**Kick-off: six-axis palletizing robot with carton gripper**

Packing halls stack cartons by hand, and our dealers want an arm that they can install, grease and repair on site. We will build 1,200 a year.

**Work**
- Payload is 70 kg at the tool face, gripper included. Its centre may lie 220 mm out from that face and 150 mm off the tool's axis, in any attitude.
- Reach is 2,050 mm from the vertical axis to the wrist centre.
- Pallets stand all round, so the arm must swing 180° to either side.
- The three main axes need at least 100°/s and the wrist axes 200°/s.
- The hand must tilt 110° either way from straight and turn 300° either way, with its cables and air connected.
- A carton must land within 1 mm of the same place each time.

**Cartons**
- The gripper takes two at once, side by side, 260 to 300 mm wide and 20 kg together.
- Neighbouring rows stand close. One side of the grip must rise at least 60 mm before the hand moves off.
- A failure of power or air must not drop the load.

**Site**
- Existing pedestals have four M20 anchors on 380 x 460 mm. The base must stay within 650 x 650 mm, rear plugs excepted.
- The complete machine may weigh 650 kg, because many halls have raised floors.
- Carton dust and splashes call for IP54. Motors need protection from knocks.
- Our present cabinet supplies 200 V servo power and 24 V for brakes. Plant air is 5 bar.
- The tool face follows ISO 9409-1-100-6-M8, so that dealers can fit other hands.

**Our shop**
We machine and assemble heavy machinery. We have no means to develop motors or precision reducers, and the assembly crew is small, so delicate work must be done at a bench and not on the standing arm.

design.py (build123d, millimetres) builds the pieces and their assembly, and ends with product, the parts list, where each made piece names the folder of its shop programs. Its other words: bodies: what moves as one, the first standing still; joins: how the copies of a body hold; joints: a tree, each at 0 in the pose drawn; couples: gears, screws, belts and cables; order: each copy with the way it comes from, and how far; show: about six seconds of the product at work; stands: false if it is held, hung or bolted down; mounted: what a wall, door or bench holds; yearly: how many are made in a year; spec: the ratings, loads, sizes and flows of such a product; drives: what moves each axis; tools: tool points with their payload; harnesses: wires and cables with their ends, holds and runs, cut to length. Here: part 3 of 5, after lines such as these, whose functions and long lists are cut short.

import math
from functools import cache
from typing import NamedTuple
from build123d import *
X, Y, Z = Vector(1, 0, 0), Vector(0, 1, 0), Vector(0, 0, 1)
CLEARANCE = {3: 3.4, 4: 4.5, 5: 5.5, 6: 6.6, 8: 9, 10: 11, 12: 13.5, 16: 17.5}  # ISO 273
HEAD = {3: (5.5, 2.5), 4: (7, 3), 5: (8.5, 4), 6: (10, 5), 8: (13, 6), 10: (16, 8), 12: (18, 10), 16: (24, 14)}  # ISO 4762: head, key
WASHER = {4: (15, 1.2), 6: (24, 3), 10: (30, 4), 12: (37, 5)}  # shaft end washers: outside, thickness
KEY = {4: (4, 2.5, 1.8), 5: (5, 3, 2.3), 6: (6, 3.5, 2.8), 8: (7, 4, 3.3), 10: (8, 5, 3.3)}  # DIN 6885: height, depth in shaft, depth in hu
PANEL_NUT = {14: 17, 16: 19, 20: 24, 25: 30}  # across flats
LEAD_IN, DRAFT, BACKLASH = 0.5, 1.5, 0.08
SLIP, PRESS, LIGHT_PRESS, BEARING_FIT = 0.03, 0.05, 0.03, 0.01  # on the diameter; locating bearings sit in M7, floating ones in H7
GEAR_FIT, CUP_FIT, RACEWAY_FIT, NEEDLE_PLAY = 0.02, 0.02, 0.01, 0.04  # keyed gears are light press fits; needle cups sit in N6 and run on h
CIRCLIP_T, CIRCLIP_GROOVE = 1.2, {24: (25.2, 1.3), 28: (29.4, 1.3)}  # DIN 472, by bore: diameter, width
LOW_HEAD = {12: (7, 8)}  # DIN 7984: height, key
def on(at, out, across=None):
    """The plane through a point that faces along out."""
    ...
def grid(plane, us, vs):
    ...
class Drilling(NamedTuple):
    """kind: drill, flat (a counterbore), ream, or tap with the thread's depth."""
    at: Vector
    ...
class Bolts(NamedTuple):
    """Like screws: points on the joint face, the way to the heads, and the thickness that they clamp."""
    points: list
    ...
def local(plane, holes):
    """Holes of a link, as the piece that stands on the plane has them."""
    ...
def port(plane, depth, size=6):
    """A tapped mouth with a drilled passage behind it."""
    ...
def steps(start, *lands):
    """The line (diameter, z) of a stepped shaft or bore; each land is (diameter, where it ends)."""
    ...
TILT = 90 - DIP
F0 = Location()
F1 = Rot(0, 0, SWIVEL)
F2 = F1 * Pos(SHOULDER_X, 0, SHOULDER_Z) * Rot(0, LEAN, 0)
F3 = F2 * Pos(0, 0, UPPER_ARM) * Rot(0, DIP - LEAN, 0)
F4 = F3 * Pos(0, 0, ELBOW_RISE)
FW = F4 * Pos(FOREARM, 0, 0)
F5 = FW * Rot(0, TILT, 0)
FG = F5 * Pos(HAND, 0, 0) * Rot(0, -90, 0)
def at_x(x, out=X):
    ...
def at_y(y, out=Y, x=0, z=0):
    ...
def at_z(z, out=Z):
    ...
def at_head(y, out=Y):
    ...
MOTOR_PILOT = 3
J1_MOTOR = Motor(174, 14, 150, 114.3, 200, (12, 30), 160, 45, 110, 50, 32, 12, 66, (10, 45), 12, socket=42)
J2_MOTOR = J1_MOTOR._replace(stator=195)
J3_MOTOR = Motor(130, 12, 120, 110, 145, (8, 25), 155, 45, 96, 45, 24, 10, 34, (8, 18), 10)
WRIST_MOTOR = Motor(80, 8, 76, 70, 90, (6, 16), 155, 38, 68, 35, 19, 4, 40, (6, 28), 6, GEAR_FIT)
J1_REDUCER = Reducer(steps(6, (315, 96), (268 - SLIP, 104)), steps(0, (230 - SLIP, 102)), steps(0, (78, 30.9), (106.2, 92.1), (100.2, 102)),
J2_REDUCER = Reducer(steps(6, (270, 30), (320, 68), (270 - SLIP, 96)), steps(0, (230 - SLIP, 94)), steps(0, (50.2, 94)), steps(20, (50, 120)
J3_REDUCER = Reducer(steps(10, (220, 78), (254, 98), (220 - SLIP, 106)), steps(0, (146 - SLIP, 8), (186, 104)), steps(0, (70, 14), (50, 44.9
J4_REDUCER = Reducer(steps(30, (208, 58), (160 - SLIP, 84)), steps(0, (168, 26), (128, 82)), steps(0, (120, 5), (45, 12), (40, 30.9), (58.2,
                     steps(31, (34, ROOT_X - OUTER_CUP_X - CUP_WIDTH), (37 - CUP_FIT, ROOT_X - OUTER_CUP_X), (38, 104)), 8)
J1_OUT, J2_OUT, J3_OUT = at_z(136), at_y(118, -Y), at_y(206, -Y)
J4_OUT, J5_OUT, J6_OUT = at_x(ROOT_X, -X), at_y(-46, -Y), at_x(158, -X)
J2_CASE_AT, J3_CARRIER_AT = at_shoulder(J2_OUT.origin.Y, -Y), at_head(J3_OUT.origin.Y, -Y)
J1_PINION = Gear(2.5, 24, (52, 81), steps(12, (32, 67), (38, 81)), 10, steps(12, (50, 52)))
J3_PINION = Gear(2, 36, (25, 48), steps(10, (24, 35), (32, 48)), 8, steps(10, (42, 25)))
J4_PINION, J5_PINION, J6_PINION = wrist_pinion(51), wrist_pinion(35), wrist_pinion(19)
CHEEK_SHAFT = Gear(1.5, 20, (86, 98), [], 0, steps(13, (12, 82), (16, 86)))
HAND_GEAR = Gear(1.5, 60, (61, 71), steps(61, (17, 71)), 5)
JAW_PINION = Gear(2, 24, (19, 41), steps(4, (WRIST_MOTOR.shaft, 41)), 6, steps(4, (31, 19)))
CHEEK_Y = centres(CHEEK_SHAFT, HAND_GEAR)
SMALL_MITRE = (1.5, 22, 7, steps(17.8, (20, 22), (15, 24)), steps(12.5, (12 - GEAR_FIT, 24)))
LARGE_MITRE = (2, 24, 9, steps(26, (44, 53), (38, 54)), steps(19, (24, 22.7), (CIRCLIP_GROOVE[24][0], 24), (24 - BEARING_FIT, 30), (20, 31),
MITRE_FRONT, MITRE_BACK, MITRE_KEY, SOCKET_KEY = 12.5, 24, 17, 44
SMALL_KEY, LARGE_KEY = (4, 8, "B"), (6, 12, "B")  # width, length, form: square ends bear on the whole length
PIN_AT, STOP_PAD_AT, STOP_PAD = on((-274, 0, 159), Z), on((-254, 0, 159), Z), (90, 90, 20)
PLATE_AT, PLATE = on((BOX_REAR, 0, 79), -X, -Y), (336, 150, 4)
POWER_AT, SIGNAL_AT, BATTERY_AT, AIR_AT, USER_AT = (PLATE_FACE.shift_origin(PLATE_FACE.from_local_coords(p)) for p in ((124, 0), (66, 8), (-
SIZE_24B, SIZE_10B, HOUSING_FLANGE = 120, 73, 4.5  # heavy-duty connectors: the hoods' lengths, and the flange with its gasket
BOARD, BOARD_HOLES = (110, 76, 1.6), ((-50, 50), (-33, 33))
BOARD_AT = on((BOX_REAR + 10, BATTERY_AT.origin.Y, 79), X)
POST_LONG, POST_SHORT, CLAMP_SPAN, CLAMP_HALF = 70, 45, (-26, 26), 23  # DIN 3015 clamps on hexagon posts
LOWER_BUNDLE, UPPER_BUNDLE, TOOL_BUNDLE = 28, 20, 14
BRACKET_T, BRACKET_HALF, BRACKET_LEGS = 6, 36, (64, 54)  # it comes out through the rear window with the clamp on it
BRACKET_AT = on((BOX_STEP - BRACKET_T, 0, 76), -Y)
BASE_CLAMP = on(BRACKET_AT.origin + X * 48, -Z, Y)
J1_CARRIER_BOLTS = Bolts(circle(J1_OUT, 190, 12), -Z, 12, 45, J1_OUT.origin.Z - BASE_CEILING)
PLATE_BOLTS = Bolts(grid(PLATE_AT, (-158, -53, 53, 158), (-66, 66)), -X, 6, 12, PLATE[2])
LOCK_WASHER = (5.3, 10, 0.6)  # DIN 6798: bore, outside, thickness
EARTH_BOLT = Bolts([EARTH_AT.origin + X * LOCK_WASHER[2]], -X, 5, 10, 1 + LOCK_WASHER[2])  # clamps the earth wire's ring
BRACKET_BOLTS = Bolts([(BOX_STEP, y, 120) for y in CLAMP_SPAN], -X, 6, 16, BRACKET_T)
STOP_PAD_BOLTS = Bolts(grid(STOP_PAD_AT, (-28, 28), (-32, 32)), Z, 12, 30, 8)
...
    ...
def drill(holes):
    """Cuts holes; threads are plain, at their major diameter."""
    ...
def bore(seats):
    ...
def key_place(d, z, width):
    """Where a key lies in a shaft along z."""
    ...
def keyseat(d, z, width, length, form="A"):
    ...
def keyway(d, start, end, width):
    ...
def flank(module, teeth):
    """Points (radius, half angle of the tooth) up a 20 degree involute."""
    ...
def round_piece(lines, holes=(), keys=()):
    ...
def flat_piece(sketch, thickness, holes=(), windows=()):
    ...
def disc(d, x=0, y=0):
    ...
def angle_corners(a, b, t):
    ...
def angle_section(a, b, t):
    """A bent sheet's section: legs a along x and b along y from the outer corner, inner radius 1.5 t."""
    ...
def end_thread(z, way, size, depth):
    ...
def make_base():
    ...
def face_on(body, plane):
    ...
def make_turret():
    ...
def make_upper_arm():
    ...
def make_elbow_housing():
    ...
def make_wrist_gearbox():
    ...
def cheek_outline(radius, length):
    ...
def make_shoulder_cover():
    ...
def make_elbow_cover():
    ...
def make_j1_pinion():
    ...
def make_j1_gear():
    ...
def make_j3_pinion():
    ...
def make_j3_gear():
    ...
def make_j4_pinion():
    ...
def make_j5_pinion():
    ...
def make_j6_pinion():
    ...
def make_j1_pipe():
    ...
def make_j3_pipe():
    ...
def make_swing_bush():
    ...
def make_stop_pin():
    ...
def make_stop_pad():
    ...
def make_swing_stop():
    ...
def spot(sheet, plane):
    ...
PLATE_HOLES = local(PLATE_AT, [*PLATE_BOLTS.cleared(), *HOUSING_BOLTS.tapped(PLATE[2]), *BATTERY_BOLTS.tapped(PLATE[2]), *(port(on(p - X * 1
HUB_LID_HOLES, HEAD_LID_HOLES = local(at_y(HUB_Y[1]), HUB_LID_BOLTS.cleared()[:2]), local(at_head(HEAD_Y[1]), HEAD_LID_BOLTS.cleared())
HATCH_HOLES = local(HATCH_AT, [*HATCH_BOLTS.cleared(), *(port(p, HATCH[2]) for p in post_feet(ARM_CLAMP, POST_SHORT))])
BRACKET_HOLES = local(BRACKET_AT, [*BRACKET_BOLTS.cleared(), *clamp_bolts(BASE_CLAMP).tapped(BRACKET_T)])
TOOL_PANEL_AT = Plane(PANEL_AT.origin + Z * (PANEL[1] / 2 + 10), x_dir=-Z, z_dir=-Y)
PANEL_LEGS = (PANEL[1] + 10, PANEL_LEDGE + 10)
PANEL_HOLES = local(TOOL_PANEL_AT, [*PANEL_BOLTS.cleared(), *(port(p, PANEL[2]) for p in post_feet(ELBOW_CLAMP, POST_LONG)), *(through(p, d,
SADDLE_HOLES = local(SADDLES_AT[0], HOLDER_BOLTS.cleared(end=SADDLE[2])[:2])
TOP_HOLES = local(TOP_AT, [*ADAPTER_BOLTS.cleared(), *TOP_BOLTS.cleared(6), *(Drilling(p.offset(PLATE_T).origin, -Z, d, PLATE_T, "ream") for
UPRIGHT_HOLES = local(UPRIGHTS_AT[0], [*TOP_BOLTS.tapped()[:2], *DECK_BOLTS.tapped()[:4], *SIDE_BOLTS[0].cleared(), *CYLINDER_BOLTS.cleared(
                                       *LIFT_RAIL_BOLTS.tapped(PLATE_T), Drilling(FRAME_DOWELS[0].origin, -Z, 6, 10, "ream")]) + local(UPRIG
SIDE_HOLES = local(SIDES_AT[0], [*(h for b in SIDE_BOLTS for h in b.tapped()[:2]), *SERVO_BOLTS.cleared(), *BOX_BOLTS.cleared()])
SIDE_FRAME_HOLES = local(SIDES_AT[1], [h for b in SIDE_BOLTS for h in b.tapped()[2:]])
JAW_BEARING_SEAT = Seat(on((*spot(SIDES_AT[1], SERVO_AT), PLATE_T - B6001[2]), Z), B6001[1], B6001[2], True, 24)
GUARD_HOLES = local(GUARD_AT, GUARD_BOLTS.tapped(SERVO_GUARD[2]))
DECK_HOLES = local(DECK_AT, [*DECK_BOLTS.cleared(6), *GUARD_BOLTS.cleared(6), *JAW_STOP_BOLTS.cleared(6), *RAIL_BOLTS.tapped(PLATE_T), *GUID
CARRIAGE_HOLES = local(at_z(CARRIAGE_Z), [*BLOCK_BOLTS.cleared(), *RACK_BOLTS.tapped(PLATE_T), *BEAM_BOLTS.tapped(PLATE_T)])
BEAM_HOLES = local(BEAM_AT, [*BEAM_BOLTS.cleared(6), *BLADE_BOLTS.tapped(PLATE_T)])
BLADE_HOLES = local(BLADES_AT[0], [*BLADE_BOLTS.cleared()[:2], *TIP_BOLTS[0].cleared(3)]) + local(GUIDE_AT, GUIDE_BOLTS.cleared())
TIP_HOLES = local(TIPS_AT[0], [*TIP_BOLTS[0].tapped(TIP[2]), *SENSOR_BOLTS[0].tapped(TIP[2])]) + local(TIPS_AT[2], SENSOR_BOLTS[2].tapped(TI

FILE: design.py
RISER_HOLES = local(RISERS_AT[0], CYLINDER_BOLTS.cleared(end=RISER[2])[:2])
SLIDER_HOLES = local(SLIDER_AT, [*SLIDER_BOLTS.cleared(4), *FRONT_BOLTS.tapped(SLIDER[2])])
JAW_STOP_HOLES = local(JAW_STOP_AT, [*JAW_STOP_BOLTS.tapped(), *(Drilling(p.origin, -p.z_dir, JAW_BUFFER[2], 8, "tap", 6) for p in JAW_BUFFERS_AT)])
FOOT_HOLES = local(FOOT_AT, [*FOOT_BOLTS.cleared(end=FOOT_BLOCK[2]), *FRONT_BOLTS.cleared(18)])
BAR_HOLES = local(BAR_AT, [*FOOT_BOLTS.cleared(CROSS_BAR[2] - PLATE_T, FOOT_BLOCK[2]), *PAD_BOLTS.tapped()])
PAD_HOLES = local(PADS_AT[0], PAD_BOLTS._replace(points=PAD_BOLTS.points[:3]).cleared(6))
CONDUIT_ARM_HOLES = local(CONDUIT_ARM_AT, [*CONDUIT_ARM_BOLTS.cleared(), *clip_bolts(ARM_CLIP_AT)[0].tapped(CONDUIT_ARM.t)])
GLAND_BRACKET_HOLES = local(GLAND_BRACKET_AT, GLAND_BRACKET_BOLTS.cleared(start=CHEEK_LID_T))
RACK_HOLES = local(RACK_AT, RACK_BOLTS.cleared(6))


def make_connector_plate():
    windows = [*(oblong(35, size - 7, 3, *spot(PLATE_AT, p)) for p, size in ((POWER_AT, SIZE_24B), (SIGNAL_AT, SIZE_10B))),
               *(disc(d, *spot(PLATE_AT, p)) for p, d in ((BATTERY_AT, 16), (AIR_AT, 14), (USER_AT, 20)))]
    return flat_piece(oblong(*PLATE[:2], 5), PLATE[2], PLATE_HOLES, windows)


BOARD_SCREW_D = 3.2


def make_encoder_board():
    return flat_piece(oblong(*BOARD[:2]), BOARD[2], windows=[disc(BOARD_SCREW_D, x, y) for x in BOARD_HOLES[0] for y in BOARD_HOLES[1]])


def make_hub_lid():
    """One of two halves that close round the laid cables"""
    with BuildPart() as part:
        add(flat_piece(disc(HUB_LID), LID_T, HUB_LID_HOLES, [disc(GROMMET_D)]))
        split(bisect_by=at_y(0.1))
    return part.part


def make_head_lid():
    return flat_piece(disc(HEAD_LID), LID_T, HEAD_LID_HOLES)


def make_arm_hatch():
    return flat_piece(oblong(*HATCH[:2], 12), HATCH[2], HATCH_HOLES)


CHEEK_LID_HOLES = local(at_y(CHEEK_FACES[1]), CHEEK_LID_BOLTS._replace(points=CHEEK_SCREWS).cleared())


def make_cheek_lid():
    return flat_piece(cheek_outline(CHEEK_R - CHEEK_ROUNDS[1], HAND_FACE - 3), CHEEK_LID_T, CHEEK_LID_HOLES)


def bent_angle(legs, thickness, width, holes):
    with BuildPart() as part:
        extrude(angle_section(*legs, thickness), width / 2, both=True)
        drill(holes)
    return part.part


def make_clamp_bracket():
    return bent_angle(BRACKET_LEGS, BRACKET_T, 2 * BRACKET_HALF, BRACKET_HOLES)


def make_tool_panel():
    return bent_angle(PANEL_LEGS, PANEL[2], PANEL[0], PANEL_HOLES)


def make_servo_guard():
    (foot, high, t, width), (wide, long) = SERVO_GUARD, GUARD_TONGUE
    with BuildPart() as part:
        add(bent_angle((foot, high), t, width, GUARD_HOLES))
        for side in (-1, 1):
            extrude(at_y(0) * oblong(2 * long, width - wide, 3, foot, side * width / 2), t, mode=Mode.SUBTRACT)
    return part.part


def make_saddle():
    return flat_piece(oblong(SADDLE[0] + 6, SADDLE[1], 12), SADDLE[2], SADDLE_HOLES)


def make_top_plate():
    with BuildSketch() as plan:
        add(outline(mirrored(TOP_OUTLINE)))
        fillet(plan.vertices().sort_by(Axis.X)[2:], TOP_NOSE)
        fillet(plan.vertices().sort_by(Axis.X)[:2], 8)
    with BuildPart() as part:
        add(flat_piece(plan.sketch, PLATE_T, TOP_HOLES))
        bore([TOP_SEAT])
    return part.part


def make_upright():
    other = lambda points: [(-y, z) for y, z in points[::-1]]
    windows = [outline(w, UPRIGHT_ROUND) for w in (UPRIGHT_WINDOW, other(UPRIGHT_WINDOW))]
    return flat_piece(outline(UPRIGHT_OUTLINE + other(UPRIGHT_OUTLINE), 2), PLATE_T, UPRIGHT_HOLES, windows)


def side_blank(foot):
    return oblong(FRAME_FRONT - FRAME_REAR, FRAME_TOP - foot - 2, 2, (FRAME_FRONT + FRAME_REAR) / 2, (FRAME_TOP + foot) / 2)


def make_side_plate():
    plugs = oblong(26, 68, 8, BOX_INLETS[0].origin.X, BOX_AT.origin.Z)
    return flat_piece(side_blank(SIDE_FEET[0]), PLATE_T, SIDE_HOLES, [plugs, outline(SIDE_WINDOWS[0], UPRIGHT_ROUND), disc(54, *spot(SIDES_AT[0], SERVO_AT))])


def side_frame_blank():
    return side_blank(SIDE_FEET[1]) - outline(SIDE_WINDOWS[1], UPRIGHT_ROUND) - disc(JAW_BEARING_SEAT.cored, *spot(SIDES_AT[1], SERVO_AT))


def make_side_frame():
    with BuildPart() as part:
        add(flat_piece(side_frame_blank(), PLATE_T, SIDE_FRAME_HOLES))
        bore([JAW_BEARING_SEAT])
    return part.part


JAW_SHAFT_KEYS = [(WRIST_MOTOR.shaft, 77, 6, 20), (WRIST_MOTOR.shaft, PINION_START + 22, *WRIST_MOTOR.key)]


def make_jaw_shaft():
    return round_piece(JAW_SHAFT, keys=JAW_SHAFT_KEYS)


def make_deck():
    windows = [oblong(84, 32, 8, -8, y) for y in (-72, 72)] + [oblong(70, 44, 8, -14)]
    return flat_piece(outline(mirrored(DECK_OUTLINE), 6), PLATE_T, DECK_HOLES, windows)


def make_carriage():
    """The ends of its window meet the buffers 1 mm beyond the jaw's travel."""
    front, rear = (p.offset(JAW_BUFFER[1] + 1).origin.X - mm for p, mm in zip(JAW_BUFFERS_AT, JAW_TRAVEL))
    return flat_piece(oblong(*CARRIAGE, 4, JAW_X + BEAM_FILLET + CARRIAGE[0] / 2), PLATE_T, CARRIAGE_HOLES, [oblong(front - rear, 36, 8, (front + rear) / 2)])


def beam_notches():
    """The two corners beside the jaw beam's tongue, on its top face."""
    (leg, _, length), (long, wide) = BEAM, BEAM_TONGUE
    return [Plane.XZ * oblong(2 * long, length / 2, 11, leg, side * (wide / 2 + length / 4)) for side in (-1, 1)]


def make_jaw_beam():
    with BuildPart() as part:
        with BuildSketch() as section:
            Polygon(*angle_corners(*BEAM[:2], PLATE_T), align=None)
            fillet(section.vertices().sort_by_distance((PLATE_T, PLATE_T, 0))[0], BEAM_FILLET)
        extrude(amount=BEAM[2] / 2, both=True)
        for notch in beam_notches():
            extrude(notch, -PLATE_T, mode=Mode.SUBTRACT)
        drill(BEAM_HOLES)
    return part.part


def make_blade():
    (wide, high, t), (root, end, length) = BLADE, BLADE_TONGUE
    side = [(wide / 2, high / 2), (wide / 2, -high / 2), (root, -high / 2), (end, -high / 2 - length)]
    return flat_piece(outline(side + [(-x, y) for x, y in side[::-1]], 4), t, BLADE_HOLES)


def make_blade_facing():
    return flat_piece(oblong(*BLADE_FACING[:2], FACING_ROUND), BLADE_FACING[2])


def make_pad_facing():
    return flat_piece(oblong(*PAD_FACING[:2], FACING_ROUND), PAD_FACING[2])


def tip_lip(y):
    """The corners of a tip's flared end, from its bend at y."""
    half, lip = TIP[0] / 2, TIP_FLARE[2]
    return [(half, y), (half - lip, y + lip), (lip - half, y + lip), (-half, y)]


def tip_windows():
    return [disc(SENSOR_WINDOW, x, SENSOR_Y) for x in (-SENSOR_X, SENSOR_X)]


def make_blade_tip():
    (wide, flat, t), (angle, radius, _) = TIP, TIP_FLARE
    bend = Axis((0, flat, t + radius), X)
    with BuildPart() as part:
        add(flat_piece(oblong(wide, flat, 0, 0, flat / 2), t, windows=tip_windows()))
        revolve(face_on(part.part, at_y(flat)), bend, angle)
        extrude(outline(tip_lip(flat)).rotate(bend, angle), t)
        drill(TIP_HOLES)
    return part.part


def strip_end(strip, y=0):
    """A strip's raised end, laid flat from y onward."""
    with BuildSketch() as sketch:
        add(oblong(strip.wide, strip.reach + y, 0, 0, (strip.reach + y) / 2))
        with Locations((0, y + strip.reach)):
            Circle(strip.wide / 2)
            if strip.eye:
                Circle(strip.eye / 2, mode=Mode.SUBTRACT)
    return sketch.sketch


def bent_strip(strip, foot, holes):
    with BuildPart() as part:
        extrude(foot, strip.t)
        revolve(face_on(part.part, at_y(0)), strip.bend, strip.angle)
        extrude(strip_end(strip).rotate(strip.bend, strip.angle), strip.t)
        drill(holes)
    return part.part


def arm_foot():
    return oblong(CONDUIT_ARM.wide, ARM_FOOT, 0, 0, -ARM_FOOT / 2)


def make_conduit_arm():
    return bent_strip(CONDUIT_ARM, arm_foot(), CONDUIT_ARM_HOLES)


def make_gland_bracket():
    return bent_strip(GLAND_BRACKET, outline(GLAND_FOOT), GLAND_BRACKET_HOLES)


def make_cross_bar():
    return flat_piece(oblong(*CROSS_BAR[:2]), CROSS_BAR[2], BAR_HOLES)


def make_pad():
    return flat_piece(oblong(*PAD[:2], 4), PAD[2], PAD_HOLES)


def make_riser():
    return flat_piece(oblong(*RISER[:2]), RISER[2], RISER_HOLES)


def make_slider():
    return flat_piece(oblong(*SLIDER[:2]), SLIDER[2], SLIDER_HOLES)


def make_jaw_stop():
    return flat_piece(oblong(*JAW_STOP[:2]), JAW_STOP[2], JAW_STOP_HOLES)


def make_foot_block():
    return flat_piece(oblong(*FOOT_BLOCK[:2]), FOOT_BLOCK[2], FOOT_HOLES)


def make_rack():
    m, slope = JAW_PINION.module, math.tan(math.radians(20))
    half = (math.pi / 2 + BACKLASH) * m / 2
    side = [(half - 1.25 * m * slope, -2.25 * m), (half + m * slope, 0)]
    with BuildPart() as part:
        extrude(oblong(*RACK[:2]), RACK[2])
        with BuildSketch(Plane.XZ.shift_origin((0, 0, RACK[2]))):
            with GridLocations(math.pi * m, 0, RACK_GAPS, 1):
                Polygon(*side, *[(-x, z) for x, z in side[::-1]], align=None)
        extrude(amount=RACK[1], both=True, mode=Mode.SUBTRACT)
        drill(RACK_HOLES)
    return part.part


# ================================================================ Bought parts
@cache
def make_screw(size, length, low=False):
    head = HEAD[size][0]
    high, key = LOW_HEAD[size] if low else (size, HEAD[size][1])
    with BuildPart() as part:
        add(turned([(size - 1.2, -length), (size, 0.6 - length), (size, 0), (head, 0), (head, 0.9 * high), (0.88 * head, high)], sharp=True))
        with BuildSketch(at_z(high)):
            RegularPolygon(key / 2, 6, major_radius=False)
        extrude(amount=-0.55 * high, mode=Mode.SUBTRACT)
    return part.part


@cache
def make_cover_screw(size, length):
    """The shoulder takes the preload, so the plastic under the head doesn't creep."""
    with BuildPart() as part:
        add(turned(steps(-length, (size, -COVER_WALL), (size + 2, 0), (2 * size + 1, 3)) + [(2 * size - 1, 4)], sharp=True))
        with BuildSketch(at_z(4)):
            RegularPolygon((size - 2) / 2, 6, major_radius=False)
        extrude(amount=-3, mode=Mode.SUBTRACT)
    return part.part


@cache
def make_ring(inner, outer, width):
    return round_piece((steps(0, (outer, width)), steps(0, (inner, width))))


@cache
def make_washer(size):
    return flat_piece(disc(WASHER[size][0]), WASHER[size][1], windows=[disc(CLEARANCE[size])])


@cache
def make_key(width, length, form):
    with BuildPart() as part:
        with BuildSketch():
            (SlotOverall if form == "A" else Rectangle)(length, width)
        extrude(amount=KEY[width][0])
    return part.part


def make_inner_ring(d, outer, width):
    return make_ring(d, d + 0.32 * (outer - d), width)


def make_outer_ring(d, outer, width):
    return make_ring(d + 0.36 * (outer - d), outer, width)


def make_lip_seal(d, outer, width):
    lip = d - (outer - d) / 8  # free size: the shaft spreads it
    return round_piece((steps(0, (outer, width)), [(d + 2, 0), (lip, width / 2), (lip, width - 1), (d + 2, width)]))


@cache
def make_o_ring(inner, cord):
    with BuildPart() as part:
        Torus((inner + cord) / 2, cord / 2)
    return part.part


def hexagon(across, start, end):
    with BuildSketch(at_z(start)) as sketch:
        RegularPolygon(across / 2, 6, major_radius=False)
    extrude(sketch.sketch, end - start)


@cache
def make_post(size, height):
    with BuildPart() as part:
        hexagon(HEAD[size][0], 0, height)
        add(rod(at_z(0, -Z), size, size))
        drill([Drilling(Z * height, -Z, size, 2 * size)])
    return part.part


@cache
def make_nipple(size):
    with BuildPart() as part:
        add(turned([(size, -5), (size, 3), (4.5, 5), (6.5, 8), (4, 10)], sharp=True))
        hexagon(size + 1, 0, 3)
    return part.part


@cache
def make_plug(size, length):
    with BuildPart() as part:
        add(turned(steps(-length, (size, 0))))
        with BuildSketch():
            RegularPolygon(size / 4, 6, major_radius=False)
        extrude(amount=-0.39 * length, mode=Mode.SUBTRACT)
    return part.part


@cache
def make_circlip(d):
    groove = CIRCLIP_GROOVE[d][0]
    with BuildPart() as part:
        with BuildSketch():
            Circle(groove / 2)
            Circle(groove / 2 - 2.9, mode=Mode.SUBTRACT)
            with PolarLocations(groove / 2 - 2.4, 2, -22, 88):
                Circle(2.2)
                Circle(1, mode=Mode.SUBTRACT)
            Rectangle(d, 5, align=(Align.MIN, Align.CENTER), mode=Mode.SUBTRACT)
        extrude(amount=CIRCLIP_T)
    return part.part


@cache
def make_buffer(d, height, stud):
    return round_piece(([*steps(-stud, (stud, 0), (d, 0.84 * height)), (0.84 * d, height)], []))

def make_pipe_boot():
    """It plugs the swivel pipe and lies loosely round the twisting cables"""
    (outside, _), (inside, _) = J1_PIPE[0][-1], J1_PIPE[1][-1]
    return round_piece(([*steps(-12, (inside, 0), (outside, 3)), (inside - 4, 3), (LOWER_BUNDLE + 6, 20)], [(inside - 8, -12), (inside - 8, 2), (LOWER_BUNDLE + 1, 18), (LOWER_BUNDLE + 1, 20)]))


def make_grommet(d, wall, inside):
    return round_piece((steps(-4, (d + 8, 0), (d, wall), (d + 8, wall + 4)), [(inside + 6, -4), (inside, 0), (inside, wall), (inside + 6, wall + 4)]))


@cache
def make_cable_clamp(d):
    with BuildPart() as part:
        extrude(oblong(68, 30, 6), 2 * CLAMP_HALF)
        add(turned([(d + 4, -15), (d, -11), (d, 11), (d + 4, 15)], at=at_y(0, z=CLAMP_HALF), sharp=True), mode=Mode.SUBTRACT)
        drill(clamp_bolts(Plane.XY).cleared(8))
    return part.part


@cache
def make_conduit_holder():
    half, axis = HOLDER_W / 2, on((0, 0, HOLDER_RISE), X)
    with BuildPart() as part:
        extrude(oblong(SADDLE[0] + 2, 34, 6), 6)
        extrude(oblong(HOLDER_W - 14, 30), 14)
        add(turned(steps(-half, (HOLDER_D, 7 - half), (HOLDER_D - 8, half - 7), (HOLDER_D, half)), at=axis))
        extrude(at_z(HOLDER_RISE - 8) * oblong(20, HOLDER_D + 10, 3), 16)
        add(rod(axis.offset(-half), CONDUIT_D, HOLDER_W), mode=Mode.SUBTRACT)
        drill(Bolts(grid(Plane.XY, (-27, 27), (0,)), Z, 5, 12, 6).cleared())
    return part.part


@cache
def make_wear_ring():
    d, width, radius = WEAR_RING
    with BuildPart() as part:
        Cylinder(d / 2, width)
        fillet(part.edges().filter_by(GeomType.CIRCLE), radius)
        Cylinder(CONDUIT_D / 2, width, mode=Mode.SUBTRACT)
        for x in (4.5 - d / 2, d / 2 - 4.5):  # the sunk screws that close its two halves
            add(rod(on((x, 6, 0), Y), 6, d / 2), mode=Mode.SUBTRACT)
    return part.part


def make_conduit_gland():
    (start, radius, angle), (d, length), thread = GLAND_BEND, GLAND_SOCKET, GLAND_BRACKET.eye
    mouth = Plane(GLAND_AT.location.inverse() * GLAND_MOUTH.location)
    with BuildPart() as part:
        hexagon(PANEL_NUT[thread] + 2, 0, start)
        add(rod(at_z(0, -Z), thread, GLAND_TAIL))
        add(turned([(thread - 3, -GLAND_TAIL), *steps(4 - GLAND_TAIL, (TOOL_BUNDLE + 0.2, -4)), (thread - 3, 0), (thread - 3, start)], sharp=True), mode=Mode.SUBTRACT)
        revolve(at_z(start) * (disc(thread + 5) - disc(thread - 3)), Axis((0, radius, start), -X), angle)
        add(turned(steps(-length, (d - 6, -14), (d, 0)), [*steps(-length, (thread - 3, 3 - length), (CONDUIT_D, -6)), (CONDUIT_D + 6, 0)], at=mouth))
    return part.part


def make_gland_trumpet():
    (radius, angle, wall), thread, sheet = TRUMPET, GLAND_BRACKET.eye, GLAND_BRACKET.t
    throat, start = TOOL_BUNDLE + 4, GLAND_TAIL + 0.5
    centre = Vector(throat / 2 + radius, -start)
    with BuildPart() as part:
        with BuildSketch(Plane.XZ):
            with BuildLine():
                inner, outer = (CenterArc(centre, r, 180, angle) for r in (radius, radius - wall))
                Line(inner @ 0, outer @ 0)
                Line(inner @ 1, outer @ 1)
            make_face()
        revolve(axis=Axis.Z)
        with BuildSketch(at_z(-sheet)):
            RegularPolygon(PANEL_NUT[thread] / 2, 6, major_radius=False)
            Circle(throat / 2 + 1, mode=Mode.SUBTRACT)
        extrude(amount=sheet - start - wall)
        add(rod(at_z(0, -Z), thread, start), mode=Mode.SUBTRACT)
    return part.part


@cache
def make_cable_clip(inside, outside, reach):
    with BuildPart() as part:
        extrude(oblong(reach + CLIP_WIDTH / 2, CLIP_WIDTH, 0, (reach - CLIP_WIDTH / 2) / 2), CLIP_FOOT)
        with Locations((reach, 0, outside / 2)):
            Cylinder(outside / 2, CLIP_WIDTH, rotation=(90, 0, 0))
            Cylinder(inside / 2, CLIP_WIDTH, rotation=(90, 0, 0), mode=Mode.SUBTRACT)
        Hole(CLEARANCE[5] / 2)
    return part.part


def motor_section(m):
    return octagon(m.body, m.pcd - HEAD[m.screw[0]][0] - 3)


def motor_ring(m):
    """Bore and cord of the O-ring in a motor's face."""
    return math.ceil(m.pilot + 2), 2


@cache
def make_stator(m):
    ring, cord = motor_ring(m)
    with BuildPart() as part:
        extrude(octagon(m.flange, m.pcd + 2.6 * m.screw[0]), -m.flange_t)
        extrude(motor_section(m), -m.stator)
        add(turned(steps(-1, (m.pilot - SLIP, MOTOR_PILOT))))
        add(turned(steps(-1.6, (ring + 2 * cord + 0.8, 0)), steps(-1.6, (ring - 0.8, 0)), sharp=True), mode=Mode.SUBTRACT)
        add(turned(steps(-m.stator, (m.shaft + 4.1, 15 - m.stator), (0.55 * m.body + 1, -24), (m.shaft + 4.1, MOTOR_PILOT)), sharp=True), mode=Mode.SUBTRACT)
        drill(m.bolts(Plane.XY).cleared())
    return part.part


def rotor_key(m):
    return m.shaft, (m.shoulder + m.end) / 2, *m.key


def rotor_holes(m):
    return [end_thread(m.end, -1, m.end_screw, 2 * m.end_screw + 4)]


@cache
def make_rotor(m):
    with BuildPart() as part:
        add(turned(steps(-m.stator - m.brake - 12, (m.shaft + 4, 16 - m.stator), (0.55 * m.body, -25), (m.shaft + 4, m.shoulder), (m.shaft + m.fit, m.end))))
        keyseat(*rotor_key(m))
        drill(rotor_holes(m))
    return part.part


def angled_socket(mouth, d):
    """A socket that stands out of a motor's side and opens toward the flange."""
    knee = mouth.offset(-26).origin
    add(rod(on(knee, -X), min(d - 2, 30), 40))
    add(rod(mouth.offset(-26 - d / 2), d, 26 + d / 2))


@cache
def make_brake(m):
    with BuildPart() as part:
        extrude(at_z(-m.stator) * motor_section(m), -m.brake)
        if m.flange > 100:
            angled_socket(m.sockets()[0], m.socket)
        add(rod(at_z(-m.stator, -Z), m.shaft + 4.1, m.brake), mode=Mode.SUBTRACT)
    return part.part


@cache
def make_encoder(m):
    back = -m.stator - m.brake
    with BuildPart() as part:
        extrude(at_z(back) * octagon(m.cap_d, m.cap_d), -m.cap)
        chamfer(part.edges().group_by(Axis.Z)[0], 4)
        if m.flange > 100:
            angled_socket(m.sockets()[1], 16)
        else:
            add([rod(s.offset(-12), d, 12) for s, d in zip(m.sockets(), (20, 14))])
        add(rod(at_z(back, -Z), m.shaft + 5, 13), mode=Mode.SUBTRACT)
    return part.part


def main_bearing(r):
    """Bore, outside and width of a reducer's angular-contact bearings."""
    return r.carrier[-1][0] + 0.1, r.carrier[-1][0] + 2 * r.race, 1.5 * r.race


def main_bearing_places(r):
    return [Pos(0, 0, r.case[0][1] + 7), Pos(0, 0, r.case[-1][1] - 4 - 1.5 * r.race)]


def output_seal(r):
    return r.carrier[-1][0], main_bearing(r)[1], 6


def make_case(r, holes, ring=None):
    """ring: diameter and z of the spigot's O-ring groove."""
    inner, outer, width = main_bearing(r)
    first, last = (p.position.Z for p in main_bearing_places(r))
    with BuildPart() as part:
        add(turned(r.case, steps(r.case[0][1], (outer, first + width), (inner + r.race, last), (outer, r.case[-1][1]))))
        if ring:
            d, z = ring
            add(turned(steps(z - 1.4, (d + 1, z + 1.4)), steps(z - 1.4, (d - 3.2, z + 1.4)), sharp=True), mode=Mode.SUBTRACT)
        drill(holes)
    return part.part


def make_carrier(r, holes):
    with BuildPart() as part:
        add(turned(r.carrier))
        add(turned(r.carrier_bore, sharp=True), mode=Mode.SUBTRACT)
        drill(holes)
    return part.part


def make_input(r, holes=(), keys=()):
    return round_piece((r.shaft, r.shaft_bore), holes, keys)


def make_j2_input():
    with BuildPart() as part:
        add(make_input(J2_REDUCER))
        keyway(J2_MOTOR.shaft, 65, 120, J2_MOTOR.key[0])
    return part.part


CASE_HOLES = {1: local(J1_OUT, J1_CASE_BOLTS.cleared(15)), 2: local(J2_CASE_AT, J2_CASE_BOLTS.cleared(13)), 3: local(J3_OUT, J3_CASE_BOLTS.cleared()),
              4: local(J4_OUT, J4_CASE_BOLTS.cleared()), 5: local(J5_OUT, J5_CASE_BOLTS.cleared()), 6: local(J6_OUT, [*J6_CASE_BOLTS.cleared(7), port(J6_OUTLET.offset(1), 13)])}
# The J1 carrier's grease ways: from the base to the foot of the pin ring, and from its top, on the far side, to the gear room
J1_CARRIER_WAYS = [Drilling(Vector(0, side * J1_GREASE_WAY.origin.Y, z) - along * 2, along, d, length)
                   for side, z in ((1, 36), (-1, 77)) for along, d, length in ((Z * -side, GREASE_WAY_D, 40), (Y * side, GREASE_WAY_D - 2, 24))]
CARRIER_HOLES = {1: local(J1_OUT, J1_CARRIER_BOLTS.tapped()) + J1_CARRIER_WAYS, 2: local(J2_OUT, J2_CARRIER_BOLTS.tapped()), 3: local(J3_CARRIER_AT, J3_CARRIER_BOLTS.tapped()),
                 4: local(J4_OUT, FOREARM_BOLTS.tapped()), 5: local(J5_OUT, J5_CARRIER_BOLTS.cleared(11)), 6: local(J6_OUT, FLANGE_BOLTS.tapped())}
CASE_RING = {1: (268, 100), 2: (270, 76), 3: (220, 102), 4: (160, 68), 5: (136, 26)}
J1_INPUT_HOLES = local(J1_OUT, J1_GEAR_BOLTS.tapped())
J3_INPUT_KEY, J4_INPUT_KEY, J5_INPUT_KEY, J6_INPUT_KEY = (66, 138, 8, 18), (48, 98, 4, 10), (30, SOCKET_KEY + J5_OUT.origin.Y, *LARGE_KEY), (17, 66, 5, 8)


@cache
def make_mitre(large):
    """A straight mitre gear with its apex at the origin and a tooth on +x."""
    module, teeth, width, hub, hole = LARGE_MITRE if large else SMALL_MITRE
    cone = module * teeth / math.sqrt(2)
    point = lambda along, up: ((along + up) * math.sqrt(2), (along - up) / math.sqrt(2))
    toe = (cone - width) / cone
    blank = [(2 * math.sqrt(2) * (cone - width) - 2 * hole[0][1], hole[0][1]), point(cone - width, module * toe), point(cone - 0.6, module), point(cone, 0.6 * module), (2 * module * teeth - 2 * hub[0][1], hub[0][1])]
    gap = [(r * math.sin(math.pi / (teeth * math.sqrt(2)) - a), r * math.cos(math.pi / (teeth * math.sqrt(2)) - a) - cone) for r, a in flank(module, teeth * math.sqrt(2))]
    gap.append((gap[-1][0], 1.5 * module))
    with BuildPart() as cutter:
        for f in (toe - 0.05, 1.05):
            with BuildSketch(Plane(Vector(1, 0, 1).normalized() * cone * f, x_dir=-Y, z_dir=(1, 0, 1))):
                Polygon(*[(u * f, v * f) for u, v in gap], *[(-u * f, v * f) for u, v in gap[::-1]], align=None)
        loft(ruled=True)
    with BuildPart() as part:
        add(turned(blank + hub, hole, sharp=True))
        add([cutter.part.rotate(Axis.Z, 360 * (k + 0.5) / teeth) for k in range(teeth)], mode=Mode.SUBTRACT)
        keyway(hole[-1][0], hole[-2][1], hole[-1][1], (LARGE_KEY if large else SMALL_KEY)[0])
    return part.part


@cache
def make_bulkhead_housing(size):
    with BuildPart() as part:
        extrude(oblong(43, size + 20, 4), HOUSING_FLANGE)
        extrude(oblong(43, size, 5), 28)
        extrude(oblong(34, size - 9, 3), -14)
        for side in (-1, 1):  # two locking levers
            y = side * (size / 2 - 14)
            add(rod(on((-25, y, 16), X), 8, 50))
            for x in (-25, 23):
                extrude(at_x(x) * outline([(y - side * 6, 10), (y + side * 6, 10), (y + side * 18, 46), (y + side * 18, 56), (y + side * 7, 46), (y + side * 4, 33), (y - side * 6, 33)], 1), 2)
            extrude(at_z(46) * oblong(50, 2, 0, 0, y + side * 15.5), 6)
        drill(Bolts(grid(Plane.XY, (-16, 16), (-size / 2 - 5, size / 2 + 5)), Z, 4, 8, HOUSING_FLANGE).cleared())
    return part.part


@cache
def make_hood(size):
    with BuildPart() as part:
        extrude(at_z(28) * oblong(43, size, 6), 62, taper=2)
        fillet(part.edges().group_by(Axis.Z)[-1], 3)
        hexagon(30, 90, 98)
        add(turned([(29, 98), (29, 112), (25, 116)]))
        for y in (14 - size / 2, size / 2 - 14):
            add(rod(on((-26, y, 38), X), 6, 52))
    return part.part


def make_battery_box():
    with BuildPart() as part:
        extrude(oblong(80, 80, 10), 72)
        extrude(at_z(64) * oblong(84, 84, 12), 10)
        extrude(oblong(20, 108, 5), 4)
        add(rod(at_z(0, -Z), 14, 4))
        drill(local(BATTERY_AT, BATTERY_BOLTS.cleared()))
    return part.part


@cache
def make_feedthrough(d):
    """A panel socket or air union."""
    with BuildPart() as part:
        add(turned(steps(-14, (d, 14))))
        hexagon(d + 4, 0, 4)
    return part.part


@cache
def make_panel_nut(d, sheet):
    with BuildPart() as part:
        hexagon(PANEL_NUT[d], -sheet - 5, -sheet)
        add(rod(at_z(0, -Z), d, sheet + 6), mode=Mode.SUBTRACT)
    return part.part


@cache
def make_sensor():
    with BuildPart() as part:
        extrude(oblong(*SENSOR[:2], 2), SENSOR[2])
        add(rod(on((0, -SENSOR[1] / 2, SENSOR[2] / 2), -Y), 8, 8))
        add(rod(at_z(0, -Z), *LENS))
        drill(local(SENSORS_AT[0], SENSOR_BOLTS[0].cleared()))
    return part.part


def make_air_regulator():
    with BuildPart() as part:
        add(make_feedthrough(14))
        extrude(at_z(14) * oblong(40, 40, 5), 48)
        add(turned([(20, -84), (34, -72), (34, 20), (28, 22), (26, 44)], at=on((0, 0, 40), Y)))
        add(rod(on((20, 0, 38), X), 34, 16))
    return part.part


SERVO_HOLES, BOX_HOLES = local(SERVO_AT, SERVO_BOLTS.tapped()), local(BOX_AT, BOX_BOLTS.tapped())
SERVO_SOCKETS = [on((SERVO_AT.origin.X + 52, y, -190), Z) for y in (-186, -152)]
BOX_OUTLETS = [on((BOX_AT.origin.X + 38, y, -118), -Z) for y in (-186, -160)]
BOX_INLETS = [on(BOX_AT.origin + Vector(5, 0, z), Y) for z in (18, -7, -25)]
BOX_SENSORS = [on((BOX_AT.origin.X - 24, y, -110), -X) for y in (-196, -178, -160)]
VALVE_PORTS = [on((BOX_AT.origin.X + 24, -124, z), X) for z in (-72, -108)]
LOCK_INLETS, LOCK_OUTLETS = ([on(p, X) for p in grid(LOCK_VALVE_AT.offset(LOCK_VALVE[2]), (y,), (12, -12))] for y in (-20, 24))
CYLINDER_PORTS = [on((104, -CYLINDER[0] / 2, z), -Y) for z in (-70, -160)]


def seam(plane, wide, high, radius):
    """The joint line round a bought unit's housing."""
    extrude(plane * (oblong(wide + 1, high + 1) - oblong(wide - 1.6, high - 1.6, radius - 0.8)), 1, mode=Mode.SUBTRACT)


def make_jaw_servo():
    side, length = SERVO
    with BuildPart() as part:
        extrude(oblong(side, side, 8), -42)
        extrude(oblong(side - 4, side - 4, 12), 26 - length)
        extrude(at_z(26 - length) * oblong(side + 6, side + 6, 22), -26)
        fillet(part.edges().group_by(Axis.Z)[0], 5)
        extrude(at_z(-length) * oblong(side - 12, side - 12, 16), 3, mode=Mode.SUBTRACT)
        add(rod(at_z(0), 53.5, 3))
        for socket in SERVO_SOCKETS:
            mouth = SERVO_AT.to_local_coords(socket.origin)
            extrude(at_z(mouth.Z - 12) * oblong(34, 28, 4, mouth.X - 5, mouth.Y + 14), 24)
        add(rod(at_z(-30), WRIST_MOTOR.shaft + 4.1, 34), mode=Mode.SUBTRACT)
        drill(SERVO_HOLES)
    return part.part


def make_jaw_servo_shaft():
    m = WRIST_MOTOR
    return round_piece((steps(-29, (m.shaft + 4, m.shoulder), (m.shaft + m.fit, m.end)), []), rotor_holes(m), [rotor_key(m)])


def make_coupling():
    d, start, end = COUPLING
    middle = (start + end) / 2
    with BuildPart() as part:
        add(turned(steps(start, (d, middle - 9), (d - 4, middle + 9), (d, end)), steps(start, (WRIST_MOTOR.shaft + GEAR_FIT, middle), (WRIST_MOTOR.shaft, end))))
        keyway(WRIST_MOTOR.shaft, start, end, WRIST_MOTOR.key[0])
        for z in (start + 10, end - 10):  # the hubs' clamp screws
            add(turned(steps(0, (11, d)), steps(0, (10, 6), (0.1, d)), at=on((-20, 6, z), Y), sharp=True), mode=Mode.SUBTRACT)
    return part.part


def make_lock_valve():
    """It holds the front jaw where it is when the air fails; its two needles set the lift's speed."""
    wide, high, deep = LOCK_VALVE
    with BuildPart() as part:
        extrude(oblong(wide, high, 4), deep)
        for x in (-wide / 4, wide / 4):
            add(turned(steps(0, (14, 5), (6, 12), (12, 20)), at=on((x, high / 2, deep / 2), Y)))
        drill(local(LOCK_VALVE_AT, LOCK_VALVE_BOLTS.cleared()))
    return part.part


def make_valve_box():
    with BuildPart() as part:
        extrude(oblong(*VALVE_BOX[:2], 4), VALVE_BOX[2])
        extrude(on((VALVE_BOX[0] / 2, 6, 61), X) * oblong(88, 56, 10), 28)
        seam(at_z(VALVE_BOX[2] - 4), *VALVE_BOX[:2], 4)
        add([rod(on(p, Z), 6, 2) for p in grid(at_z(VALVE_BOX[2]), (-17, 17), (-47, 0, 47))])  # the lid's screws
        drill(BOX_HOLES)
    return part.part


BLOCK_HOLES = block_bolts(SLIDER_BOLTS.grip, Plane.XY).tapped()
CYLINDER_HOLES, PISTON_HOLES = local(CYLINDER_AT, CYLINDER_BOLTS.tapped()), local(CYLINDER_AT, FOOT_BOLTS.tapped(10))
GUIDE_RODS = [(-44, 20), (0, 16), (44, 20)]


@cache
def make_rail(length):
    return flat_piece(oblong(length, RAIL[0]), RAIL[1], rail_bolts(length, Plane.XY).cleared(6))


@cache
def make_rail_block():
    with BuildPart() as part:
        extrude(at_z(4) * oblong(57, 34, 2), BLOCK_HEIGHT - 4)
        extrude(oblong(60, RAIL[0] + 0.1), RAIL[1] + 0.05, mode=Mode.SUBTRACT)
        drill(BLOCK_HOLES)
    return part.part


def make_lift_cylinder():
    wide, high, deep = CYLINDER
    with BuildPart() as part:
        extrude(on((0, -high / 2, deep / 2), Y) * oblong(wide, deep, 4), high)
        for x in (-22, -10, 10, 22):
            extrude(at_z(deep) * oblong(4, high, 0, x), -4, mode=Mode.SUBTRACT)
        for y in (14 - high / 2, high / 2 - 15):  # the end covers
            seam(on((0, y, deep / 2), Y), wide, deep, 4)
        drill([Drilling(p, -Z, 11, 6) for p in grid(at_z(deep), (-38, 38), (-45, 45))])  # its second set of fixing holes
        for x, d in GUIDE_RODS:
            add(rod(on((x, -high / 2, deep / 2), Y), d + 0.1, high - 8), mode=Mode.SUBTRACT)
        drill(CYLINDER_HOLES)
    return part.part


def make_lift_piston():
    wide, high, deep = CYLINDER
    with BuildPart() as part:
        extrude(on((0, -high / 2 - 12, deep / 2), Y) * oblong(wide - 2, deep - 6, 4), 10)
        for x, d in GUIDE_RODS:
            add(rod(on((x, -high / 2 - 2, deep / 2), Y), d, high - 6))
        drill(PISTON_HOLES)
    return part.part


@cache
def make_dowel(d=8, length=20):
    return round_piece((steps(0, (d, length)), []))


# ================================================================ Places
def place(frame, plane, turn=0):
    return frame * plane.location * Rot(0, 0, turn)


def up(z):
    return Pos(0, 0, z)


def screws(frame, *sets, kind=make_screw):
    return [place(frame, on(Vector(p) + b.out * b.grip, b.out)) * kind(b.size, b.length) for b in sets for p in b.points]


def keyed(shaft, d, z, width, length, form="A"):
    return shaft * key_place(d, z, width).location * make_key(width, length, form)


# Each turning shaft, clocked so that its teeth mesh
J1_ROTOR, J2_ROTOR = place(F1, J1_MOTOR_AT, 180 - J1_MOTOR_ANGLE + J1_PINION.half_pitch), place(F1, J2_MOTOR_AT, -90)
J3_ROTOR = place(F3, J3_MOTOR_AT, J3_PINION.half_pitch)
J4_ROTOR, J5_ROTOR, J6_ROTOR = (place(F3, p, J4_PINION.half_pitch) for p in WRIST_MOTORS_AT)
JAW_ROTOR = place(FG, SERVO_AT)
LONG_SHAFTS, NOSE_MITRES = place(F4, at_x(0)), place(FW, at_x(0, -X))
J5_TURN, CROSS_TURN = 180 / LARGE_MITRE[1], 180 / SMALL_MITRE[1]
J5_WHEEL, J5_INPUT = place(FW, at_y(0, -Y), J5_TURN), place(FW, J5_OUT, J5_TURN)
CROSS_INNER, CROSS_OUTER = place(FW, at_y(0), CROSS_TURN), place(FW, at_y(CHEEK_Y, -Y), -CROSS_TURN)
CHEEK = place(F5, CHEEK_AXIS, -TILT)
J6_INPUT = place(F5, J6_OUT, HAND_GEAR.half_pitch - TILT * CHEEK_SHAFT.teeth / HAND_GEAR.teeth)
MITRE_NOSE = at_z(MITRE_FRONT, -Z).location
CASES = {1: place(F1, J1_OUT), 2: place(F1, J2_CASE_AT), 3: place(F3, J3_OUT), 4: place(F4, J4_OUT), 5: place(F5, J5_OUT), 6: place(F5, J6_OUT)}


if __name__ == "__main__":
    assembly = Compound(children=[
        # Base
        F0 * make_base(),  # Base-1
        place(F0, BASE_NIPPLE) * make_nipple(8),  # Base nipple-1
        F0 * make_j1_pipe(),  # J1 pipe-1
        up(J1_PIPE[0][-1][1]) * make_pipe_boot(),  # Pipe boot-1
        place(F0, PIN_AT) * make_stop_pin(),  # Stop pin-1
        place(F0, STOP_PAD_AT) * make_stop_pad(),  # Stop pad-1
        *screws(F0, STOP_PAD_BOLTS),  # Stop pad screw
        *screws(F0, J1_CARRIER_BOLTS),  # J1 carrier screw
        place(F0, on(*EARTH_BOLT.points, EARTH_BOLT.out)) * make_ring(*LOCK_WASHER),  # Earth lock washer-1
        *screws(F0, EARTH_BOLT),  # Earth screw
        place(F0, PLATE_AT) * make_connector_plate(),  # Connector plate-1
        *screws(F0, PLATE_BOLTS),  # Plate screw
        place(F0, POWER_AT) * make_bulkhead_housing(SIZE_24B),  # Base socket-1
        place(F0, POWER_AT) * make_hood(SIZE_24B),  # Base plug-1
        place(F0, SIGNAL_AT) * make_bulkhead_housing(SIZE_10B),  # Signal socket-1
        place(F0, SIGNAL_AT) * make_hood(SIZE_10B),  # Signal plug-1
        *screws(F0, HOUSING_BOLTS),  # Socket screw
        place(F0, BATTERY_AT) * make_battery_box(),  # Battery box-1
        *screws(F0, BATTERY_BOLTS),  # Battery screw
        place(F0, AIR_AT) * make_air_regulator(),  # Air regulator-1
        place(F0, AIR_AT) * make_panel_nut(14, PLATE[2]),  # Air regulator nut-1
        place(F0, USER_AT) * make_feedthrough(20),  # User socket-1
        place(F0, USER_AT) * make_panel_nut(20, PLATE[2]),  # User socket nut-1
        place(F0, BOARD_AT) * make_encoder_board(),  # Encoder board-1
        *[place(F0, on(p - X * 10, X)) * make_post(3, 10) for p in BOARD_BOLTS.points],  # Board post
        *screws(F0, BOARD_BOLTS),  # Board screw
        place(F0, BRACKET_AT) * make_clamp_bracket(),  # Clamp bracket-1
        *screws(F0, BRACKET_BOLTS),  # Bracket screw
        place(F0, BASE_CLAMP) * make_cable_clamp(LOWER_BUNDLE),  # Base clamp-1
        *screws(F0, clamp_bolts(BASE_CLAMP)),  # Base clamp screw
        # Swivel
        CASES[1] * make_case(J1_REDUCER, CASE_HOLES[1], CASE_RING[1]),  # J1 reducer case-1
        *[CASES[1] * p * make_ring(*main_bearing(J1_REDUCER)) for p in main_bearing_places(J1_REDUCER)],  # J1 main bearing
        CASES[1] * up(J1_REDUCER.case[0][1]) * make_lip_seal(*output_seal(J1_REDUCER)),  # J1 output seal-1
        place(F0, J1_OUT) * make_carrier(J1_REDUCER, CARRIER_HOLES[1]),  # J1 reducer carrier-1
        CASES[1] * make_input(J1_REDUCER, J1_INPUT_HOLES),  # J1 reducer input-1
        CASES[1] * up(CASE_RING[1][1]) * make_o_ring(CASE_RING[1][0] - 3.5, 2),  # J1 reducer O-ring-1
        CASES[1] * make_j1_gear(),  # J1 gear-1
        *screws(F1, J1_GEAR_BOLTS),  # J1 gear screw
        F1 * make_turret(),  # Turret-1
        *screws(F1, J1_CASE_BOLTS),  # J1 case screw
        place(F1, J1_SEAL_AT) * make_lip_seal(75, 95, 10),  # J1 pipe seal-1
        place(F1, J1_MOTOR_AT) * make_stator(J1_MOTOR),  # J1 motor stator-1
        place(F1, J1_MOTOR_AT) * make_brake(J1_MOTOR),  # J1 motor brake-1
        place(F1, J1_MOTOR_AT) * make_encoder(J1_MOTOR),  # J1 motor encoder-1
        J1_ROTOR * make_rotor(J1_MOTOR),  # J1 motor rotor-1
        place(F1, J1_MOTOR_AT) * up(-0.8) * make_o_ring(*motor_ring(J1_MOTOR)),  # J1 motor O-ring-1
        keyed(J1_ROTOR, *rotor_key(J1_MOTOR)),  # J1 motor key-1
        J1_ROTOR * make_j1_pinion(),  # J1 pinion-1
        J1_ROTOR * up(J1_MOTOR.end + 1) * make_washer(12),  # J1 motor washer-1
        J1_ROTOR * up(J1_MOTOR.end + 1) * up(WASHER[12][1]) * make_screw(12, 25, low=True),  # J1 motor end screw-1
        *screws(F1, J1_MOTOR_BOLTS),  # J1 motor screw
        place(F1, J2_NIPPLE) * make_nipple(6),  # Turret nipple-1
        *[place(F1, p) * make_plug(6, 6) for p in (J1_OUTLET, J2_OUTLET)],  # Turret outlet plug
        place(F1, SWING_AT) * make_swing_stop(),  # Swing stop-1
        place(F1, SWING_AT) * make_swing_bush(),  # Swing bush-1
        *screws(F1, SWING_BOLT),  # Swing screw
        *[place(F1, p) * make_buffer(*BUFFER) for p in BUFFERS_AT],  # Buffer
        *[place(F1, p) * make_post(6, POST_LONG) for p in post_feet(TURRET_CLAMP, POST_LONG)],  # Turret post
        place(F1, PIPE_CLAMP) * make_cable_clamp(LOWER_BUNDLE),  # Pipe clamp-1
        *screws(F1, clamp_bolts(PIPE_CLAMP)),  # Pipe clamp screw
        place(F1, TURRET_CLAMP) * make_cable_clamp(UPPER_BUNDLE),  # Turret clamp-1
        *screws(F1, clamp_bolts(TURRET_CLAMP)),  # Turret clamp screw
        place(F1, SHOULDER_RIM) * make_shoulder_cover(),  # Shoulder cover-1

        *screws(F1, SHOULDER_COVER_BOLTS, kind=make_cover_screw),  # Shoulder cover screw
        place(F1, on(*TURRET_EARTH_BOLT.points, TURRET_EARTH_BOLT.out)) * make_ring(*LOCK_WASHER),  # Earth lock washer-2
        *screws(F1, TURRET_EARTH_BOLT),  # Earth screw
        # Shoulder and upper arm
        CASES[2] * make_case(J2_REDUCER, CASE_HOLES[2], CASE_RING[2]),  # J2 reducer case-1
        *[CASES[2] * p * make_ring(*main_bearing(J2_REDUCER)) for p in main_bearing_places(J2_REDUCER)],  # J2 main bearing
        CASES[2] * up(J2_REDUCER.case[0][1]) * make_lip_seal(*output_seal(J2_REDUCER)),  # J2 output seal-1
        place(F2, J2_OUT) * make_carrier(J2_REDUCER, CARRIER_HOLES[2]),  # J2 reducer carrier-1
        CASES[2] * make_j2_input(),  # J2 reducer input-1
        CASES[2] * up(CASE_RING[2][1]) * make_o_ring(CASE_RING[2][0] - 3.5, 2),  # J2 reducer O-ring-1
        *screws(F1, J2_CASE_BOLTS),  # J2 case screw
        place(F1, J2_MOTOR_AT) * make_stator(J2_MOTOR),  # J2 motor stator-1
        place(F1, J2_MOTOR_AT) * make_brake(J2_MOTOR),  # J2 motor brake-1
        place(F1, J2_MOTOR_AT) * make_encoder(J2_MOTOR),  # J2 motor encoder-1
        J2_ROTOR * make_rotor(J2_MOTOR),  # J2 motor rotor-1
        place(F1, J2_MOTOR_AT) * up(-0.8) * make_o_ring(*motor_ring(J2_MOTOR)),  # J2 motor O-ring-1
        keyed(J2_ROTOR, *rotor_key(J2_MOTOR)),  # J2 motor key-1
        *screws(F1, J2_MOTOR_BOLTS),  # J2 motor screw
        CASES[2] * at_z(50, -Z).location * make_screw(12, 40),  # J2 motor end screw-1
        F2 * make_upper_arm(),  # Upper arm-1
        *screws(F2, J2_CARRIER_BOLTS),  # J2 carrier screw
        *screws(F2, J3_CARRIER_BOLTS),  # J3 carrier screw
        place(F2, HUB_PLUG_AT) * make_plug(24, 20),  # Hub plug-1
        *[place(F2, at_y(HUB_Y[1]), turn) * make_hub_lid() for turn in (0, 180)],  # Hub lid
        place(F2, at_y(HUB_Y[1])) * make_grommet(GROMMET_D, LID_T, UPPER_BUNDLE + 2),  # Grommet-1
        place(F2, at_head(HEAD_Y[1])) * make_head_lid(),  # Head lid-1
        place(F2, HATCH_AT) * make_arm_hatch(),  # Arm hatch-1
        *screws(F2, HUB_LID_BOLTS, HEAD_LID_BOLTS, HATCH_BOLTS),  # Lid screw
        *[place(F2, p) * make_post(6, POST_SHORT) for p in post_feet(ARM_CLAMP, POST_SHORT)],  # Arm post
        place(F2, ARM_CLAMP) * make_cable_clamp(UPPER_BUNDLE),  # Arm clamp-1
        *screws(F2, clamp_bolts(ARM_CLAMP)),  # Arm clamp screw
        place(F2, J3_CARRIER_AT) * make_j3_pipe(),  # J3 pipe-1
        # Elbow
        CASES[3] * make_case(J3_REDUCER, CASE_HOLES[3], CASE_RING[3]),  # J3 reducer case-1
        *[CASES[3] * p * make_ring(*main_bearing(J3_REDUCER)) for p in main_bearing_places(J3_REDUCER)],  # J3 main bearing
        CASES[3] * up(J3_REDUCER.case[0][1]) * make_lip_seal(*output_seal(J3_REDUCER)),  # J3 output seal-1
        place(F2, J3_CARRIER_AT) * make_carrier(J3_REDUCER, CARRIER_HOLES[3]),  # J3 reducer carrier-1
        CASES[3] * make_input(J3_REDUCER, keys=[J3_INPUT_KEY]),  # J3 reducer input-1
        CASES[3] * up(CASE_RING[3][1]) * make_o_ring(CASE_RING[3][0] - 3.5, 2),  # J3 reducer O-ring-1
        CASES[3] * make_j3_gear(),  # J3 gear-1
        keyed(CASES[3], *J3_INPUT_KEY),  # J3 gear key-1
        F3 * make_elbow_housing(),  # Elbow housing-1
        *screws(F3, J3_CASE_BOLTS),  # J3 case screw
        place(F3, J3_SEAL_AT) * make_lip_seal(50, 62, 7),  # J3 pipe seal-1
        *[place(F3, p) * make_buffer(*J3_BUFFER) for p in J3_BUFFERS_AT],  # Elbow buffer
        *[place(F3, p) * make_nipple(6) for p in (J3_NIPPLE, J4_NIPPLE)],  # Elbow nipple
        *[place(F3, p) * make_plug(6, 6) for p in (J3_OUTLET, J4_OUTLET)],  # Elbow outlet plug
        place(F3, J3_MOTOR_AT) * make_stator(J3_MOTOR),  # J3 motor stator-1
        place(F3, J3_MOTOR_AT) * make_brake(J3_MOTOR),  # J3 motor brake-1
        place(F3, J3_MOTOR_AT) * make_encoder(J3_MOTOR),  # J3 motor encoder-1
        J3_ROTOR * make_rotor(J3_MOTOR),  # J3 motor rotor-1
        place(F3, J3_MOTOR_AT) * up(-0.8) * make_o_ring(*motor_ring(J3_MOTOR)),  # J3 motor O-ring-1
        keyed(J3_ROTOR, *rotor_key(J3_MOTOR)),  # J3 motor key-1
        J3_ROTOR * make_j3_pinion(),  # J3 pinion-1
        J3_ROTOR * up(J3_MOTOR.end + 1) * make_washer(10),  # J3 motor washer-1
        J3_ROTOR * up(J3_MOTOR.end + 1) * up(WASHER[10][1]) * make_screw(10, 20),  # J3 motor end screw-1
        *screws(F3, J3_MOTOR_BOLTS),  # J3 motor screw
        F3 * make_wrist_gearbox(),  # Wrist gearbox-1
        *screws(F3, GEARBOX_BOLTS),  # Gearbox screw
        *[place(F3, p.offset(-10)) * make_dowel() for p in GEARBOX_DOWELS],  # Gearbox dowel
        place(F3, J4_MOTOR_AT) * make_stator(WRIST_MOTOR),  # Wrist motor stator-1
        place(F3, J4_MOTOR_AT) * make_brake(WRIST_MOTOR),  # Wrist motor brake-1
        place(F3, J4_MOTOR_AT) * make_encoder(WRIST_MOTOR),  # Wrist motor encoder-1
        J4_ROTOR * make_rotor(WRIST_MOTOR),  # Wrist motor rotor-1
        place(F3, J4_MOTOR_AT) * up(-0.8) * make_o_ring(*motor_ring(WRIST_MOTOR)),  # Wrist motor O-ring-1
        keyed(J4_ROTOR, *rotor_key(WRIST_MOTOR)),  # Wrist motor key-1
        J4_ROTOR * make_j4_pinion(),  # J4 pinion-1
        J4_ROTOR * up(WRIST_MOTOR.end + 1) * make_washer(6),  # Wrist motor washer-1
        J4_ROTOR * up(WRIST_MOTOR.end + 1) * up(WASHER[6][1]) * make_screw(6, 16),  # Wrist motor end screw-1
        place(F3, J5_MOTOR_AT) * make_stator(WRIST_MOTOR),  # Wrist motor stator-2
        place(F3, J5_MOTOR_AT) * make_brake(WRIST_MOTOR),  # Wrist motor brake-2
        place(F3, J5_MOTOR_AT) * make_encoder(WRIST_MOTOR),  # Wrist motor encoder-2
        J5_ROTOR * make_rotor(WRIST_MOTOR),  # Wrist motor rotor-2
        place(F3, J5_MOTOR_AT) * up(-0.8) * make_o_ring(*motor_ring(WRIST_MOTOR)),  # Wrist motor O-ring-2
        keyed(J5_ROTOR, *rotor_key(WRIST_MOTOR)),  # Wrist motor key-2
        J5_ROTOR * make_j5_pinion(),  # J5 pinion-1
        J5_ROTOR * up(WRIST_MOTOR.end + 1) * make_washer(6),  # Wrist motor washer-2
        J5_ROTOR * up(WRIST_MOTOR.end + 1) * up(WASHER[6][1]) * make_screw(6, 16),  # Wrist motor end screw-2
        place(F3, J6_MOTOR_AT) * make_stator(WRIST_MOTOR),  # Wrist motor stator-3
        place(F3, J6_MOTOR_AT) * make_brake(WRIST_MOTOR),  # Wrist motor brake-3
        place(F3, J6_MOTOR_AT) * make_encoder(WRIST_MOTOR),  # Wrist motor encoder-3
        J6_ROTOR * make_rotor(WRIST_MOTOR),  # Wrist motor rotor-3
        place(F3, J6_MOTOR_AT) * up(-0.8) * make_o_ring(*motor_ring(WRIST_MOTOR)),  # Wrist motor O-ring-3
        keyed(J6_ROTOR, *rotor_key(WRIST_MOTOR)),  # Wrist motor key-3
        J6_ROTOR * make_j6_pinion(),  # J6 pinion-1
        J6_ROTOR * up(WRIST_MOTOR.end + 1) * make_washer(6),  # Wrist motor washer-3
        J6_ROTOR * up(WRIST_MOTOR.end + 1) * up(WASHER[6][1]) * make_screw(6, 16),  # Wrist motor end screw-3
        *screws(F3, WRIST_MOTOR_BOLTS),  # Wrist motor screw
        place(F3, TOOL_PANEL_AT) * make_tool_panel(),  # Tool panel-1
        *screws(F3, PANEL_BOLTS),  # Panel screw
        place(F3, TOOL_POWER_AT) * make_feedthrough(20),  # Tool power socket-1
        place(F3, TOOL_POWER_AT) * make_panel_nut(20, PANEL[2]),  # Tool power socket nut-1
        place(F3, TOOL_SIGNAL_AT) * make_feedthrough(16),  # Tool signal socket-1
        place(F3, TOOL_SIGNAL_AT) * make_panel_nut(16, PANEL[2]),  # Tool signal socket nut-1
        place(F3, TOOL_AIR_AT) * make_feedthrough(14),  # Tool air union-1
        place(F3, TOOL_AIR_AT) * make_panel_nut(14, PANEL[2]),  # Tool air union nut-1
        *[place(F3, p) * make_post(6, POST_LONG) for p in post_feet(ELBOW_CLAMP, POST_LONG)],  # Elbow post
        place(F3, ELBOW_CLAMP) * make_cable_clamp(UPPER_BUNDLE),  # Elbow clamp-1
        *screws(F3, clamp_bolts(ELBOW_CLAMP)),  # Elbow clamp screw
        *[place(F3, p) * make_cable_clip(*CABLE_CLIP) for p in BARREL_CLIPS_AT],  # Barrel clip
        *screws(F3, *clip_bolts(*BARREL_CLIPS_AT)),  # Barrel clip screw
        place(F3, ELBOW_RIM) * make_elbow_cover(),  # Elbow cover-1
        *screws(F3, *ELBOW_COVER_BOLTS, kind=make_cover_screw),  # Elbow cover screw
        # Forearm and its nested shafts
        CASES[4] * make_case(J4_REDUCER, CASE_HOLES[4], CASE_RING[4]),  # J4 reducer case-1
        *[CASES[4] * p * make_ring(*main_bearing(J4_REDUCER)) for p in main_bearing_places(J4_REDUCER)],  # J4 main bearing
